Hello,

We sell battery units for electronic cigarettes and want a rebuildable dripping atomizer to go on them. It is for hobby users who fit their own coils and cotton and drip the liquid in by hand. We expect to sell 10,000 a year, in the middle of the price range.

The battery unit has a 24 mm round top, and the atomizer must sit flush with it. It screws into an M7 x 0.5 socket, which takes a stud 4 to 5 mm long. The thread is the negative pole. The positive contact in the socket is sprung, so yours must be fixed and stand 0.3 to 0.8 mm beyond the stud. The unit gives 4 V, regulates the power and cuts off by itself. Overall height is at most 42 mm, connector included, and mass at most 55 g.

Users buy ready-wound coils: about 3 mm bore, 0.8 mm wire, 0.4 ohm. They want two heated together at about 80 W. Some use thicker leads, up to 2 mm. Coils must change with one small hand tool. People lean on that tool, so a terminal has to stand 50 N sideways.

It should hold 1 ml of liquid, and none may reach the connector. Users like a loose draw: at least 40 mm² of air passage, which they can close almost completely by hand within a quarter turn, and which stays where it is set. The top must come off by hand, but not fall off when held upside down.

Mouthpieces get swapped, so please keep to the common plain 12.5 mm spigot, 4 to 5 mm long, with no seal of its own. It must stay comfortable on the lips. Nothing touched from outside may be connected to the positive pole. Our units are matt black with gold trim, and this should match.

We are a small metalworking shop with no budget for injection moulds. Assembly is by hand, without glue or solder, because people inhale through it.

Regards

The designer's answer:

## What the brief fixes

- **Current.** Two 0.4 ohm coils reach 80 W at 4 V only in parallel: 0.2 ohm, 4 / 0.2 = 20 A. Each coil must therefore bridge the two poles.
- **Terminal load.** 50 N sideways at the top of a terminal, along or across the row. The insulated pole is the hard one, since plastic has to hold it upright.
- **Diameter.** 24 mm outside. A 1.5 mm cap wall leaves a 21 mm bore for deck, coils and clearance.
- **Heat.** Wet coils run at about 250 °C. The lips need shielding from the metal between, and the battery unit from the hot cap.

Below, z = 0 is the face that lands on the battery unit, and x runs along the terminals.

## Four terminals and two coils in a 21 mm bore

| Choice | Options weighed | Outcome |
|---|---|---|
| Terminals | Three posts, the middle one shared | Two leads under one screw: loosening one coil frees the other |
| | Holes in the rim with radial screws | A 4 mm screw and a 0.8 mm lead need 4.8 mm of radius, against 1.3 mm for the well's wall alone; leads must be cut to length before fitting |
| | **Four towers in a row, a coil on each side** | One screw per lead, clipped after clamping |
| Air entry | Two 5.1 mm bores up through the floor | With 0.8 mm walls they fill up to 0.45 ml of the well, and they need cross passages below |
| | **Slots in the cap, ramps in the deck's rim** | Leaves the well's floor closed |
| Air setting | Separate ring round the cap | Two 1 mm walls cut the bore to 20 mm and halve the 1 mm between coils and cap |
| | **Turning the whole cap** | No extra piece |
| Cap's hold | Thread | Turning for air would unscrew it |
| | **Friction of two O-rings** | Holds, seals and turns |

The towers are 4 mm square, two to each pole, with a 0.6 mm slit between the poles. The inner pair stands at z 16.3 and the outer pair at 15.3. Each coil runs from the inner tower of one post to the outer tower of the other, so its leads leave at two heights and both coils are alike, half a turn apart.

Each lead goes through a 2.8 x 2.5 mm window and is pinched by an M2.5 x 4 set screw with a 1.3 mm key. Tower top to window floor is 5 mm: 0.2 sunk, 4 of screw, 0.8 of lead. The windows are round-ended because the cutter reaches them over the rim; the lower floors, at z 10.3, just clear the rim at 10.2.

## Getting the positive pole to the centre

The socket's contact is on the axis, but so is the slit. The positive post therefore has a foot that reaches 2.3 mm under the negative inner tower, which overhangs it at 45 degrees. The negative post is one piece with the deck, which saves a joint in a 20 A path.

A centre pin alone would let the post turn: 50 N on the outer tower, 6.3 mm off the axis, is 0.32 N m. So the foot has an oblong tenon, 2.4 x 3.6 x 2 mm, pressed into a plastic cup, which is pressed into a pocket in the deck's floor. Each fit is 0.04 mm tight. Tipping is 50 N x 12.3 mm = 0.62 N m at the foot; the grip is estimated at 0.9 N m. The 3 x 4 mm stem sees 50 x 8.2 / 6 mm³ = 68 MPa, well below the yield of 304.

The pin is brass. At 20 A its 9.8 mm shank loses about 0.05 W; in stainless it would lose about 0.6 W beside the insulators. Its head stands 0.5 mm beyond the stud.

## Keeping liquid in

The well is 18.2 mm across, with its floor at z 3 and the ramps' crests at 9.4. About 210 mm² x 6.4 mm, less 0.18 ml for the positive post and its insulator, gives about 1.15 ml.

The way down past the pin ends at a 2.5 x 1 O-ring on its plain shank, in a 4.1 mm bore: an 0.8 mm gap, so 20% squeeze whatever the pin's tightness. Two 19 x 1 rings round the deck lie below the air slots. They are squeezed only 15%, so that the cap still comes off by hand.

## Air that shuts by turning the cap

Each slot is 2.5 mm high and 10.5 mm wide at the bore. Behind it a ramp 10 mm wide rises at 45 degrees to bring air under a coil. The slot spans 30 degrees each side of its centre and the ramp 29, so 59 degrees of turn puts the slot on full rim.

## Cap, trim and lips

The cap is a sleeve and a dome, joined by a spigot 0.04 mm tight. The joint also traps a gold band 1 mm high, which gives the trim without glue. A plastic ring under the sleeve keeps the hot cap off the battery unit and passes the cap's push to a flange on the deck.

The mouthpiece is acetal. The same 0.92 cm³ in steel would add 6 g and bring the whole to about 56 g, over the limit, besides carrying heat to the lips. Its seal sits in the dome, since swapped mouthpieces have none.

## Pieces, materials, processes

| Piece | Material | Process and what it asks of the shape |
|---|---|---|
| Deck | 304, gold plated | Turned, then milled; thread relief, round inside corners, ramps open to the outside |
| Positive post | 304, gold plated | Milled from 4 mm flat bar; one outline through the thickness |
| Upper insulator | PPSU | Milled from plate in one set-up, so both press fits agree; sawn off |
| Lower insulator | PPSU | Turned from rod |
| Base ring | Black PPSU | Turned from tube; bore wider than the deck's wall, which it passes over |
| Centre pin | Brass C260, gold plated | Cold headed, slotted, thread rolled |
| Sleeve | 304, matt black outside | Turned from tube; slots cut with a 20 mm saw |
| Dome | 304, matt black outside | Turned; spigot, cavity and groove in one chucking |
| Band | Brass C360, gold plated | Turned from tube |
| Mouthpiece | Black acetal | Turned from rod, with no mould |

Bought: two coils, four ISO 4026 M2.5 x 4 screws, and silicone O-rings 19 x 1 (two), 12 x 1 and 2.5 x 1.

## Order of assembly

1. Press the base ring down over the deck's wall.
2. Lower the upper insulator into the well, slide it under the negative post and press it down. Do the same with the positive post.
3. From below, fit the pin's O-ring, the lower insulator and the pin. Test the isolation.
4. Roll the two large O-rings into their grooves.
5. Fit the coils and tighten the four screws.
6. Slip the band on the dome, press on the sleeve, then fit the small O-ring and the mouthpiece.
7. Push the cap on.

## Check against the brief

| Target | Verdict |
|---|---|
| 24 mm, flush | Met |
| Height 42 mm | Met: 0.5 + 4 + 1.7 + 17.4 + 7.5 + 6.3 = 37.4 mm |
| Mass 55 g | About 50 g as drawn; a cap up to 4.6 mm taller, with 106 mm² of steel in its wall, adds up to 3.9 g, so about 54 g: to be weighed |
| M7 x 0.5, 4 to 5 mm; contact 0.3 to 0.8 mm | Met: 4 mm and 0.5 mm |
| Two coils, about 80 W | Met: 0.2 ohm at 4 V |
| Leads to 2 mm; one tool | Leads met: 2.5 mm windows. Tool missed in part: one 1.3 mm key works the four screws, but clipping the leads takes a cutter (see the question at the end) |
| 50 N on a terminal | Stem met: 68 MPa, against a yield of about 205. Negative post met: 50 x 13.1 / 13.6 mm³ = 48 MPa at its root. Should the pin work slack, the tenon could see 615 / 3 mm³ = 205 MPa, level with yield: it must be made thicker, or the pin locked. The press fits' grip, to be tested |
| 1 ml | Met: about 1.15 ml before cotton |
| No liquid at the connector | Way past the pin: to be tested. From outside: not met yet, as the flange needs a seal (see the weak spots) |
| Air 40 mm² | Met: slots 52.5 mm², and the throats over the ramps average 2.255 x 10 mm, so 2 x 2.255 x 10 = 45.1 mm² together, enough to spare for a slot that sits a little low. Ramps 8.5 mm wide would average 2.338 mm and give only 39.7 mm² |
| Nearly shut within a quarter turn | Met: 30 + 29 = 59 degrees; an estimated 5 mm² stays open round the rim |
| Setting stays; cap holds, comes off by hand | To be tested; pull estimated at 13 N |
| 12.5 mm spigot, 4 to 5 mm | Met: 4.3 mm long |
| Comfortable on the lips | To be tested |
| Outside not live | Met with 0.8 mm wire: about 1 mm from live parts to cap, 0.4 mm from pin to deck; to be tested with thicker wire. Missed at 2 mm: the coil grows 2 - 0.8 = 1.2 mm all round and touches the cap. The cap must be taller, so that such coils can sit above the towers; whether the 4.6 mm of height in hand is enough, and air still reaches them, has to be worked out |
| Black and gold; no mould, glue or solder | Met: the base ring is of black PPSU, since the plain amber would show under the cap |
| Middle price, 10,000 a year | Not costed; the shop's hours have to be worked out too |

Weak spots:

- The walls beside the windows are 0.6 mm, and the deck is 0.55 mm thick behind its O-ring grooves. The stress that a tightened clamp screw puts in those walls has yet to be worked out.
- The lower insulator's lip round the pin's head is 0.6 mm.
- The cap has no stop to mark open or shut, and the base ring is smooth to grip.
- Laid on its side, the atomizer can lose free liquid through the slots, and this may run down the outside to the connector. That stays open: the deck's flange needs a seal against the battery unit, which isn't in the model yet.

The model that follows still has the low cap and the thin tenon, with no lock on the pin and no seal under the flange. Please hold its release until these are put right. May a small cutter go with the key, or would you sell coils with their leads cut to length?

design.py (build123d, millimetres) builds the pieces and their assembly, and ends with product, the parts list, where each made piece names the folder of its shop programs. Its other words: bodies: what moves as one, the first standing still; joins: how the copies of a body hold; joints: a tree, each at 0 in the pose drawn; after: joints that move first; holds_by: the pair that keeps a setting, or hand, or load; loose: taken away before the rest moves; order: each copy with the way it comes from, and how far; show: about six seconds of the product at work; comes_out: pulls right out; part_of: the larger machine; yearly: how many are made in a year; spec: the ratings, loads, sizes and flows of such a product; turn: leaves its place by turning.

FILE: design.py
from math import cos, radians, sin, tan

from build123d import *


OUTER_D = 24
BORE_D = 21                           # sleeve's bore
WALL_D = BORE_D - 0.2                 # deck's wall
CORD, GROOVE_W = 1, 1.3               # O-rings and their seats
GLAND, CAP_GLAND = 0.8, 0.85          # squeezed 20%, but 15% under the cap, which pulls off at about 13 N
GROOVE_D = BORE_D - 2 * CAP_GLAND
EDGE = 0.2                            # broken edges

# Deck: z = 0 lands on the battery unit, and the posts stand along x
STUD_D, STUD_PITCH, STUD_L = 7, 0.5, 4       # 510 connector, M7 x 0.5, 6g
RELIEF_D, RELIEF_W, STUD_EDGE = 6.2, 1, 0.4
CBORE_D, CBORE_L, HOLE_D = 5.4, 2.4, 3.3     # seat of the lower insulator, and the pin's way
FLANGE_D, FLANGE_H = 22.4, 0.6               # under the base ring, it takes the cap's push
SEAT_D, RING_GRIP = 21, 0.1                  # press seat of the base ring, which goes on over the wall
RING_H = 1.7
RIM_Z = 10.2
GROOVE_Z = (2.8, 5.4)
WELL_D, WELL_W, WELL_R = 18.2, 15, 3.5
FLOOR_Z, WEB_R = 3, 2.3                      # a web ties the negative post to the wall
RAMP_W, RAMP_Z, RAMP_ANGLE, CREST_Z = 10, 6.7, 45, 9.4

# Posts, in the deck's frame: the negative one is cut in one piece with the deck
POST_T, SLIT, TOWER = 4, 0.6, 4
INNER_Z, OUTER_Z = 16.3, 15.3
POST_X0 = SLIT / 2
POST_X1, POST_X2 = POST_X0 + TOWER, POST_X0 + 2 * TOWER
TOWERS = ((POST_X0 + TOWER / 2, INNER_Z), (POST_X1 + TOWER / 2, OUTER_Z))
WINDOW_W, WINDOW_H = 2.8, 2.5                # round-ended, for a cutter that reaches in over the rim
STEM_X0, STEM_Z = 3.2, 8.4                   # from here the inner tower overhangs at 45 degrees
HAUNCH_Z = STEM_Z + STEM_X0 - POST_X0
STEM_X1, ROOT_R = 6.2, 1.1                   # the positive post's stem, clear of the well's wall
FOOT_X, FOOT_TOP = SLIT - STEM_X0, 6.8       # its foot, which reaches under the negative post
SCREW_D, SCREW_PITCH, SCREW_L = 2.5, 0.45, 4  # ISO 4026 M2.5 x 4
KEY_AF, KEY_DEPTH, POINT_EDGE = 1.3, 1.6, 0.3
SINK_D, SCREW_SUNK = 2.9, 0.2
WIRE_D = 0.8
WINDOW_DROP = SCREW_SUNK + SCREW_L + WIRE_D  # tower's top to window's floor
WINDOWS = [(x, z - WINDOW_DROP + WINDOW_H / 2) for x, z in TOWERS]

# Centre stack: the positive post's tenon is pressed into the upper insulator, and that into a pocket of the floor
WALL, PLAY, GRIP = 0.8, 0.1, 0.04            # of the insulators
TENON_X, TENON_L, TENON_W, TENON_R, TENON_H = 4.5, 2.4, 3.6, 0.8, 2
FOOT_Z = FLOOR_Z + WALL
CUP_Z = FOOT_Z - TENON_H - PLAY
POCKET_Z = CUP_Z - WALL - PLAY
PIN_PROUD, HEAD_D, HEAD_H = 0.5, 4, 1.5      # 510 centre contact
PIN_THREAD_L, PIN_SLOT_W, PIN_SLOT_H = 5.5, 0.6, 0.7
HEAD_Z = HEAD_H - PIN_PROUD - STUD_L
PIN_L = FOOT_TOP - HEAD_Z
BUSH_TOP = CBORE_L - STUD_L
SEAL_D, SEAL_TOP = SCREW_D + 2 * GLAND, BUSH_TOP + GROOVE_W  # an O-ring on the pin's plain shank shuts the well

# Coils, sold ready wound: a 0.64 core of Ni80 (1.09 ohm mm2/m) in a fine wrap; 0.41 ohm each, 0.2 together, 80 W at 4 V
# The user threads cotton wicks through them and down into the well; none are fitted
COIL_R, COIL_PITCH, TURNS = 2, 0.9, 8
COIL_START, COIL_Y, COIL_Z = -4.9, -5.5, 13.8
LOW_SLOPE, HIGH_SLOPE = 30, 50
WRAP = 360 * TURNS + 180 - LOW_SLOPE + HIGH_SLOPE
RIB_PITCH, RIB_H = 0.3, 0.03

# Sleeve: z = 0 stands on the base ring
SLEEVE_H, LEAD_IN = 17.4, 0.3
SLOT_Z, SLOT_H, SAW_D, SAW_X = 6, 2.5, 20, 17.6

# Dome and band: z = 0 lies on the sleeve
PLUG_D, PLUG_L, PLUG_LEAD = BORE_D + 0.04, 3, 0.5  # the spigot is pressed into the sleeve
BAND_H = 1
BAND_D = BORE_D + 0.1                        # slips on the spigot, pinched between dome and sleeve
SKIRT_Z, COLLAR_D, COLLAR_Z, DOME_H, COLLAR_R = 1.8, 18.4, 6, 7.5, 0.6
CAVITY_D, CAVITY_EDGE, CAVITY_Z, NECK_Z, NECK_GROOVE_Z = 17.6, 0.7, 0.5, 3, 5.6

# Mouthpiece: z = 0 lies on the dome
TIP_D, TIP_H, TIP_BORE, LIP_R, MOUTH_R = 15.8, 6.3, 10, 0.8, 0.4
TIP_SPIGOT_D, TIP_SPIGOT_L = 12.5, 4.3       # 810 mouthpiece
NECK_D = TIP_SPIGOT_D + 0.2                  # room for the acetal to swell when hot
NECK_GROOVE_D = TIP_SPIGOT_D + 2 * GLAND

DECK_LIFT, DECK_TURN = STUD_L + PIN_PROUD, -52
CAP_X, CAP_Y, CAP_TURN = 28.3, 4.5, 3

UP = (Align.CENTER, Align.CENTER, Align.MIN)
DOWN = (Align.CENTER, Align.CENTER, Align.MAX)
FROM_AXIS = (Align.MIN, Align.CENTER)


def corners(sketch, *points):
    """The vertices of a half section that lie at the given (r, z)."""
    return [sketch.vertices().sort_by_distance((r, z, 0))[0] for r, z in points]


def well_outline(post_x):
    """Round, with a flat behind each air ramp, less the negative post as far as -post_x."""
    with BuildSketch() as well:
        Circle(WELL_D / 2)
        Rectangle(WALL_D, WELL_W, mode=Mode.INTERSECT)
        fillet([v for v in well.vertices() if abs(v.Y) > 1], WELL_R)
        with Locations((-post_x, 0)):
            Rectangle(WELL_D, POST_T, align=(Align.MAX, Align.CENTER), mode=Mode.SUBTRACT)
        fillet(well.vertices().sort_by(Axis.X)[:2], WEB_R)
    return well.sketch


def tenon_outline(by=0):
    """The positive post's tenon from above, grown all round."""
    with BuildSketch() as tenon, Locations((TENON_X, 0)):
        RectangleRounded(TENON_L + 2 * by, TENON_W + 2 * by, TENON_R + by)
    return tenon.sketch


def post_outline(*base):
    """Two towers, on a base that runs from the root of the inner tower's haunch to the outer side."""
    with BuildSketch() as side:
        Polygon((STEM_X0, STEM_Z), *base, (POST_X2, OUTER_Z), (POST_X1, OUTER_Z), (POST_X1, INNER_Z), (POST_X0, INNER_Z),
                (POST_X0, HAUNCH_Z), align=None)
    return side.sketch


def positive_outline():
    with BuildSketch() as side:
        add(post_outline((STEM_X0, FOOT_TOP), (FOOT_X, FOOT_TOP), (FOOT_X, FOOT_Z), (STEM_X1, FOOT_Z), (STEM_X1, STEM_Z),
                         (POST_X2, STEM_Z + POST_X2 - STEM_X1)))
        fillet(corners(side, (STEM_X0, STEM_Z), (STEM_X0, FOOT_TOP), (STEM_X1, STEM_Z)), ROOT_R)
    return side.sketch


def post(outline):
    with BuildPart() as body:
        with BuildSketch(Plane.XZ):
            add(outline)
            with Locations(WINDOWS):
                SlotOverall(WINDOW_W, WINDOW_H, mode=Mode.SUBTRACT)
        extrude(amount=POST_T / 2, both=True)
        with Locations([(x, 0, z) for x, z in TOWERS]):
            CounterSinkHole(SCREW_D / 2, SINK_D / 2, WINDOW_DROP - WINDOW_H / 2, 90)
    return body.part


def make_deck():
    negative_post = post(post_outline((STEM_X0, FLOOR_Z), (POST_X2, FLOOR_Z)))
    with BuildPart() as deck:
        with BuildSketch(Plane.XZ) as half:
            Polygon((CBORE_D / 2, -STUD_L), (STUD_D / 2, -STUD_L), (STUD_D / 2, -RELIEF_W), (RELIEF_D / 2, -RELIEF_W),
                    (RELIEF_D / 2, 0), (FLANGE_D / 2, 0), (FLANGE_D / 2, FLANGE_H), (SEAT_D / 2, FLANGE_H),
                    (SEAT_D / 2, RING_H - EDGE), (WALL_D / 2, RING_H), (WALL_D / 2, RIM_Z), (HOLE_D / 2, RIM_Z),
                    (HOLE_D / 2, SEAL_TOP), (SEAL_D / 2, SEAL_TOP), (SEAL_D / 2, BUSH_TOP), (CBORE_D / 2, BUSH_TOP), align=None)
            chamfer(corners(half, (STUD_D / 2, -STUD_L)), STUD_EDGE)
            chamfer(corners(half, (FLANGE_D / 2, 0), (WALL_D / 2, RIM_Z), (SEAL_D / 2, BUSH_TOP)), EDGE)
            with Locations([(GROOVE_D / 2, z) for z in GROOVE_Z]):
                Rectangle(CORD, GROOVE_W, align=FROM_AXIS, mode=Mode.SUBTRACT)
        revolve(axis=Axis.Z)
        with BuildSketch(Plane.XY.offset(FLOOR_Z)):
            add(well_outline(STEM_X0))
        extrude(amount=RIM_Z, mode=Mode.SUBTRACT)
        with BuildSketch(Plane.YZ):  # air ramps
            crest = WALL_D / 2 - (CREST_Z - RAMP_Z) / tan(radians(RAMP_ANGLE))
            Polygon((WALL_D / 2, RAMP_Z), (WALL_D / 2, RIM_Z), (0, RIM_Z), (0, CREST_Z), (crest, CREST_Z), align=None)
            mirror(about=Plane.YZ)
        extrude(amount=RAMP_W / 2, both=True, mode=Mode.SUBTRACT)
        with BuildSketch(Plane.XY.offset(POCKET_Z)):
            add(tenon_outline(WALL))
        extrude(amount=FLOOR_Z - POCKET_Z, mode=Mode.SUBTRACT)
        chamfer(deck.edges(Select.LAST).group_by(Axis.Z)[-1], EDGE)
        add(negative_post, rotation=(0, 0, 180))
    return deck.part


def make_base_ring():
    with BuildPart() as ring:
        with BuildSketch(Plane.XZ) as half:
            bore, recess = (SEAT_D - RING_GRIP) / 2, (FLANGE_D + PLAY) / 2
            Polygon((recess, 0), (OUTER_D / 2, 0), (OUTER_D / 2, RING_H), (bore, RING_H), (bore, FLANGE_H), (recess, FLANGE_H),
                    align=None)
            chamfer(corners(half, (OUTER_D / 2, 0), (OUTER_D / 2, RING_H), (bore, FLANGE_H)), EDGE)
        revolve(axis=Axis.Z)
    return ring.part


def make_positive_post():
    with BuildPart() as positive:
        add(post(positive_outline()))
        with BuildSketch(Plane.XY.offset(FOOT_Z)):
            add(tenon_outline())
        extrude(amount=-TENON_H)
        chamfer(positive.faces().sort_by(Axis.Z)[0].edges(), EDGE)
        with Locations(Location((0, 0, FOOT_Z), (180, 0, 0))):
            CounterSinkHole(SCREW_D / 2, SINK_D / 2, FOOT_TOP - FOOT_Z, 90)
    return positive.part


def plate_outline():
    """The upper insulator from above: it lies under the whole foot."""
    plug = tenon_outline(WALL + GRIP / 2).bounding_box()
    with BuildSketch() as plate, Locations((FOOT_X, 0)):
        RectangleRounded(plug.max.X - FOOT_X, plug.size.Y, TENON_R + WALL + GRIP / 2, align=FROM_AXIS)
    return plate.sketch


def make_upper_insulator():
    with BuildPart() as shoe:
        with BuildSketch(Plane.XY.offset(FLOOR_Z)):
            add(plate_outline())
        extrude(amount=WALL)
        with BuildSketch(Plane.XY.offset(CUP_Z - WALL)):
            add(tenon_outline(WALL + GRIP / 2))
        extrude(amount=FOOT_Z - CUP_Z)
        with BuildSketch(Plane.XY.offset(CUP_Z)):
            add(tenon_outline(-GRIP / 2))
        extrude(amount=FOOT_Z - CUP_Z, mode=Mode.SUBTRACT)
        Hole((SCREW_D + PLAY) / 2)
    return shoe.part


def make_lower_insulator():
    """A cup that lines the stud round the pin's head."""
    with BuildPart() as bush:
        with BuildSketch(Plane.XZ):
            outer, cup, bore = (CBORE_D - PLAY) / 2, (HEAD_D + PLAY) / 2, (SCREW_D + PLAY) / 2
            Polygon((cup, -STUD_L), (outer, -STUD_L), (outer, BUSH_TOP), (bore, BUSH_TOP), (bore, HEAD_Z), (cup, HEAD_Z), align=None)
        revolve(axis=Axis.Z)
    return bush.part


def make_centre_pin():
    with BuildPart() as pin:
        Cylinder(HEAD_D / 2, HEAD_H, align=DOWN)
        Cylinder(SCREW_D / 2, PIN_L, align=UP)
        ends = pin.edges().filter_by(GeomType.CIRCLE).sort_by(Axis.Z)
        chamfer([ends[0], ends[-1]], EDGE)
        with Locations((0, 0, -HEAD_H)):
            Box(HEAD_D, PIN_SLOT_W, PIN_SLOT_H, align=UP, mode=Mode.SUBTRACT)
    return pin.part


def lead(start, way, x, top):
    """Down from the coil to a window's floor, then level under the screw at x."""
    knee = Vector(x, POINT_EDGE - SCREW_D / 2, top - WINDOW_DROP + WIRE_D / 2)
    return Edge.make_spline([start, knee], [way, (0, 1, 0)]), Edge.make_line(knee, (x, POST_T / 2, knee.Z))


def make_coil():
    """Left-handed turns that lie along x, and two leads; the wrap ribs the wire from end to end."""
    spoke = Vector(0, -sin(radians(LOW_SLOPE)), -cos(radians(LOW_SLOPE)))
    frame = Plane((COIL_START, COIL_Y, COIL_Z), x_dir=spoke, z_dir=(1, 0, 0))
    turns = frame * Edge.make_helix(COIL_PITCH, COIL_PITCH * WRAP / 360, COIL_R, lefthand=True)
    wire = Wire([*lead(turns @ 0, -(turns % 0), -TOWERS[1][0], OUTER_Z), turns, *lead(turns @ 1, turns % 1, *TOWERS[0])])
    steps, rings = 2 * round(wire.length / RIB_PITCH), []
    for k in range(steps + 1):
        way = wire % (k / steps)
        across = Plane(wire @ (k / steps), x_dir=way.cross(frame.z_dir), z_dir=way)
        rings.append(Edge.make_circle(WIRE_D / 2 - k % 2 * RIB_H, across))
    flanks = [Face.make_surface_from_curves(a, b) for a, b in zip(rings, rings[1:])]
    with BuildPart() as coil:
        add(Solid(Shell([Face(Wire([rings[0]])), *flanks, Face(Wire([rings[-1]]))])), clean=False)
    return coil.part


def make_sleeve():
    with BuildPart() as sleeve:
        with BuildSketch(Plane.XZ) as half:
            with Locations((BORE_D / 2, 0)):
                Rectangle((OUTER_D - BORE_D) / 2, SLEEVE_H, align=Align.MIN)
            chamfer(corners(half, (BORE_D / 2, 0), (BORE_D / 2, SLEEVE_H)), LEAD_IN)
            chamfer(corners(half, (OUTER_D / 2, 0), (OUTER_D / 2, SLEEVE_H)), EDGE)
        revolve(axis=Axis.Z)
        with Locations((0, 0, SLOT_Z)), PolarLocations(SAW_X, 2):  # air slots
            Cylinder(SAW_D / 2, SLOT_H, align=UP, mode=Mode.SUBTRACT)
    return sleeve.part


def make_dome():
    with BuildPart() as dome:
        with BuildSketch(Plane.XZ) as half:
            with BuildLine():
                Polyline((COLLAR_D / 2, COLLAR_Z), (COLLAR_D / 2, DOME_H), (NECK_D / 2, DOME_H), (NECK_D / 2, NECK_Z),
                         (CAVITY_D / 2, CAVITY_Z), (CAVITY_D / 2, -PLUG_L), (PLUG_D / 2 - EDGE, -PLUG_L),
                         (PLUG_D / 2, PLUG_LEAD - PLUG_L), (PLUG_D / 2, BAND_H), (OUTER_D / 2, BAND_H), (OUTER_D / 2, SKIRT_Z))
                TangentArc((OUTER_D / 2, SKIRT_Z), (COLLAR_D / 2, COLLAR_Z), tangent=(0, 1))
            make_face()
            fillet(corners(half, (COLLAR_D / 2, COLLAR_Z), (COLLAR_D / 2, DOME_H)), COLLAR_R)
            chamfer(corners(half, (CAVITY_D / 2, -PLUG_L)), CAVITY_EDGE)
            chamfer(corners(half, (NECK_D / 2, DOME_H)), EDGE)
            with Locations((0, NECK_GROOVE_Z)):
                Rectangle(NECK_GROOVE_D / 2, GROOVE_W, align=FROM_AXIS, mode=Mode.SUBTRACT)
        revolve(axis=Axis.Z)
    return dome.part


def make_band():
    with BuildPart() as band:
        Cylinder(OUTER_D / 2, BAND_H, align=UP)
        Hole(BAND_D / 2)
        chamfer(band.edges().group_by(Axis.Z)[-1].sort_by(SortBy.RADIUS)[0], LEAD_IN)  # clears the spigot's root
    return band.part


def make_mouthpiece():
    with BuildPart() as tip:
        with BuildSketch(Plane.XZ) as half:
            Polygon((TIP_BORE / 2, -TIP_SPIGOT_L), (TIP_SPIGOT_D / 2, -TIP_SPIGOT_L), (TIP_SPIGOT_D / 2, 0),
                    (TIP_D / 2, 0), (TIP_D / 2, TIP_H), (TIP_BORE / 2, TIP_H), align=None)
            fillet(corners(half, (TIP_D / 2, TIP_H)), LIP_R)
            fillet(corners(half, (TIP_BORE / 2, TIP_H)), MOUTH_R)
            chamfer(corners(half, (TIP_SPIGOT_D / 2, -TIP_SPIGOT_L)), LEAD_IN)
            chamfer(corners(half, (TIP_D / 2, 0)), EDGE)
        revolve(axis=Axis.Z)
    return tip.part


def make_clamp_screw():
    with BuildPart() as screw:
        Cylinder(SCREW_D / 2, SCREW_L, align=DOWN)
        ends = screw.edges().filter_by(GeomType.CIRCLE).sort_by(Axis.Z)
        chamfer(ends[0], POINT_EDGE)
        chamfer(ends[-1], EDGE)
        with BuildSketch():
            RegularPolygon(KEY_AF / 2, 6, major_radius=False)
        extrude(amount=-KEY_DEPTH, mode=Mode.SUBTRACT)
    return screw.part


def o_ring(inner_d, gland):
    """A ring centred in its seat, its cord left round, not squeezed."""
    with BuildPart() as ring:
        Torus((inner_d + gland) / 2, CORD / 2)
    return ring.part


def make_large_o_ring():
    return o_ring(GROOVE_D, CAP_GLAND)


def make_small_o_ring():
    return o_ring(TIP_SPIGOT_D, GLAND)


def make_pin_o_ring():
    return o_ring(SCREW_D, GLAND)


on_deck = Location((0, 0, DECK_LIFT), (0, 0, DECK_TURN))
on_sleeve = Location((CAP_X, CAP_Y, 0), (0, 0, CAP_TURN))
on_dome = on_sleeve * Pos(0, 0, SLEEVE_H)
SIDES = (Rot(0, 0, 0), Rot(0, 0, 180))
SCREW_PLACES = [on_deck * side * Pos(x, 0, z - SCREW_SUNK) for side in SIDES for x, z in TOWERS]

if __name__ == "__main__":
    coil, screw, large_ring = make_coil(), make_clamp_screw(), make_large_o_ring()
    assembly = Compound(children=[
        on_deck * make_deck(),  # Deck-1
        on_deck * make_base_ring(),  # Base ring-1
        on_deck * make_positive_post(),  # Positive post-1
        on_deck * make_upper_insulator(),  # Upper insulator-1
        on_deck * Pos(0, 0, SEAL_TOP - GROOVE_W / 2) * make_pin_o_ring(),  # Pin O-ring-1
        on_deck * make_lower_insulator(),  # Lower insulator-1
        on_deck * Pos(0, 0, HEAD_Z) * make_centre_pin(),  # Centre pin-1
        *[on_deck * side * coil for side in SIDES],  # Coil
        *[place * screw for place in SCREW_PLACES],  # Clamp screw
        *[on_deck * Pos(0, 0, z) * large_ring for z in GROOVE_Z],  # Large O-ring
        on_sleeve * make_sleeve(),  # Sleeve-1
        on_dome * make_dome(),  # Dome-1
        on_dome * make_band(),  # Band-1
        on_dome * Pos(0, 0, NECK_GROOVE_Z) * make_small_o_ring(),  # Small O-ring-1
        on_dome * Pos(0, 0, DOME_H) * make_mouthpiece(),  # Mouthpiece-1
    ])

Z, DOWNWARD = [0, 0, 1], [0, 0, -1]
ACROSS = [-sin(radians(DECK_TURN)), cos(radians(DECK_TURN)), 0]
ALONG = [ACROSS[1], -ACROSS[0], 0]
SEATED, CLEAR = DECK_LIFT + RING_H, DECK_LIFT + INNER_Z + 2  # the cap on the base ring, and over the posts
CAP_ON = {"cap.slide": SEATED, "cap.turn": 180}
AIR_OPEN = DECK_TURN + 90 - CAP_TURN                         # slots in front of the ramps
LOOSE, OUT = 2 * 360, 10 * 360                               # a clamp screw off its lead, and off its thread
# The positive post and its insulator lift out of their seats, and come forward from under the negative post
UNDER = [[0, 0, TENON_H + PLAY], [(PLAY - FOOT_X - POST_X0) * v for v in ALONG], [0, 0, INNER_Z]]
SCREWS = [f"Clamp screw-{n}" for n in (1, 2, 3, 4)]
COILS = ((1, [-v for v in ACROSS], (1, 4)), (2, ACROSS, (3, 2)))  # its way out, and the screws on its leads

product = {
    "name": "Rebuildable dripping atomizer",
    "yearly": 10000,
    "part_of": "electronic cigarette",  # its battery unit holds it upright, and has the switch, the regulator and the cut-outs

    "pieces": {
        "Deck": {"folder": "deck", "material": "stainless steel 304", "finish": "gold"},
        "Base ring": {"folder": "base_ring", "material": "PPSU", "finish": "black plastic"},
        "Positive post": {"folder": "positive_post", "material": "stainless steel 304", "finish": "gold", "threads": [
            {"male": False, "d": SCREW_D, "pitch": SCREW_PITCH, "from": [0, 0, FOOT_Z], "to": [0, 0, FOOT_TOP]}]},
        "Upper insulator": {"folder": "upper_insulator", "material": "PPSU", "finish": "#b8a684 plastic"},
        "Lower insulator": {"folder": "lower_insulator", "material": "PPSU", "finish": "#b8a684 plastic"},
        "Centre pin": {"folder": "centre_pin", "material": "brass C260", "finish": "gold", "threads": [
            {"male": True, "d": SCREW_D, "pitch": SCREW_PITCH, "from": [0, 0, PIN_L - PIN_THREAD_L], "to": [0, 0, PIN_L]}]},
        "Coil": {"bought": "pre-wound Clapton heating coil, Ni80 22/40 AWG, 0.4 ohm, 4 V 40 W", "material": "nichrome Ni80",
                 "finish": "stainless steel", "grams": 0.45},
        "Clamp screw": {"bought": "ISO4026 M2.5x4", "material": "stainless steel 304", "finish": "gold"},
        "Large O-ring": {"bought": "ORING 19x1 silicone", "material": "silicone", "finish": "black silicone"},
        "Small O-ring": {"bought": "ORING 12x1 silicone", "material": "silicone", "finish": "black silicone"},
        "Pin O-ring": {"bought": "ORING 2.5x1 silicone", "material": "silicone", "finish": "black silicone"},
        "Sleeve": {"folder": "sleeve", "material": "stainless steel 304", "finish": "black paint"},
        "Dome": {"folder": "dome", "material": "stainless steel 304", "finish": "black paint"},
        "Band": {"folder": "band", "material": "brass C360", "finish": "gold"},
        "Mouthpiece": {"folder": "mouthpiece", "material": "acetal (POM)", "finish": "black plastic"},
    },
    "bodies": {
        "deck": ["Deck-1"],
        "seals": ["Large O-ring-1", "Large O-ring-2"],
        "cap": ["Sleeve-1", "Dome-1", "Band-1", "Small O-ring-1"],
        "mouthpiece": ["Mouthpiece-1"],
        "coil 1": ["Coil-1"],
        "coil 2": ["Coil-2"],
        **{f"screw {n}": [name] for n, name in enumerate(SCREWS, 1)},
    },
    "joins": [["Base ring-1", "Deck-1", "press"], ["Upper insulator-1", "Deck-1", "press"],
              ["Positive post-1", "Upper insulator-1", "press"], ["Dome-1", "Sleeve-1", "press"]],
    "joints": [
        # The whole cap turns about the deck to set the air; the deck's two O-rings keep the setting, and turn with it
        {"name": "air", "type": "hinge", "on": "deck", "moves": "seals", "at": [0, 0, DECK_LIFT + GROOVE_Z[0]], "axis": Z,
         "after": CAP_ON, "holds_by": ["Large O-ring-2", "Deck-1"]},
        {"name": "cap", "type": "turn-slide", "on": "seals", "moves": "cap", "at": [CAP_X / 2, CAP_Y / 2, 0], "axis": Z,
         "range": {"slide": [0, CLEAR], "turn": [0, 180]}, "after": {"cap.slide": CLEAR}, "loose": True},
        {"name": "mouthpiece", "type": "slide", "on": "cap", "moves": "mouthpiece", "at": [CAP_X, CAP_Y, SLEEVE_H + DOME_H],
         "axis": Z, "range": [0, 8], "comes_out": True, "holds_by": ["Small O-ring-1", "Mouthpiece-1"]},
        *[{"name": f"clamp {n}", "type": "screw", "on": "deck", "moves": f"screw {n}", "at": list(place.position), "axis": Z,
           "pitch": SCREW_PITCH, "range": [0, OUT], "comes_out": True} for n, place in enumerate(SCREW_PLACES, 1)],
        # Two screws hold each coil, one on each lead; one is named
        *[{"name": f"coil {n}", "type": "slide", "on": "deck", "moves": f"coil {n}", "axis": way, "range": [0, 6],
           "at": [0, 0, DECK_LIFT + INNER_Z - WINDOW_DROP], "after": {f"clamp {k}": LOOSE for k in clamps},
           "comes_out": True, "holds_by": [f"Clamp screw-{clamps[0]}", f"Coil-{n}"]} for n, way, clamps in COILS],
    ],
    "order": [
        {"put": ["Deck-1"]},
        {"put": ["Base ring-1"], "from": Z, "travel": 18},
        {"put": ["Upper insulator-1"], "path": UNDER},
        {"put": ["Positive post-1"], "path": UNDER},
        {"put": ["Pin O-ring-1"], "from": DOWNWARD, "travel": 6},
        {"put": ["Lower insulator-1"], "from": DOWNWARD, "travel": 6},
        {"put": ["Centre pin-1"], "from": DOWNWARD, "travel": 14},
        {"put": ["Large O-ring-1"], "from": Z, "travel": 18},
        {"put": ["Large O-ring-2"], "from": Z, "travel": 18},
        *[{"put": [f"Coil-{n}"], "from": way, "travel": 15} for n, way, _ in COILS],
        {"put": SCREWS, "from": Z, "travel": 8},
        {"group": "cap", "steps": [
            {"put": ["Dome-1"]},
            {"put": ["Band-1"], "from": DOWNWARD, "travel": 6},
            {"put": ["Sleeve-1"], "from": DOWNWARD, "travel": 6},
            {"put": ["Small O-ring-1"], "from": Z, "travel": 6},
            {"put": ["Mouthpiece-1"], "from": Z, "travel": 8}]},
        {"put": ["@cap"], "from": Z, "travel": 25},
    ],
    "spec": {
        "grams": 50, "volts": 4, "watts": 80, "hot": {"Coil-1": 250, "Coil-2": 250},  # with wet wicks
        "mates": [["Deck-1", "M7x0.5"]],
        "loads": [{"on": name, "newtons": 50, "way": way, "at": list(SCREW_PLACES[k].position)}  # a hand leaning on the key
                  for name, k in (("Positive post-1", 0), ("Deck-1", 2)) for way in (ACROSS, ALONG)],
        # With the cap on: in by each slot, up its ramp (throats of 45 mm2 together), round a coil and out by the mouthpiece
        "flows": [{"of": "air", "bar": 0.02, "bore": 2, "in": [r * ACROSS[0], r * ACROSS[1], SEATED + SLOT_Z + SLOT_H / 2],
                   "out": [0, 0, SEATED + SLEEVE_H + DOME_H], "open": {**CAP_ON, "air": AIR_OPEN}}
                  for r in (BORE_D / 2, -BORE_D / 2)],
    },
    "show": [
        {"move": {f"clamp {n}": LOOSE for n in (1, 2, 3, 4)}, "seconds": 0.5},
        {"move": {"coil 1": 6, "coil 2": 6}, "seconds": 0.5},
        {"move": {"coil 1": 0, "coil 2": 0}, "seconds": 0.5},
        {"move": {f"clamp {n}": 0 for n in (1, 2, 3, 4)}, "seconds": 0.5},
        {"move": {"cap.slide": CLEAR}, "seconds": 0.7},
        {"move": {"cap.turn": 180}, "seconds": 0.7},
        {"move": {"cap.slide": SEATED}, "seconds": 0.7},
        {"move": {"air": AIR_OPEN + 90}, "seconds": 0.7},
        {"move": {"air": AIR_OPEN}, "seconds": 0.7},
        {"move": {"mouthpiece": 8}, "seconds": 0.5},
        {"move": {"mouthpiece": 0}, "seconds": 0.5},
    ],
}
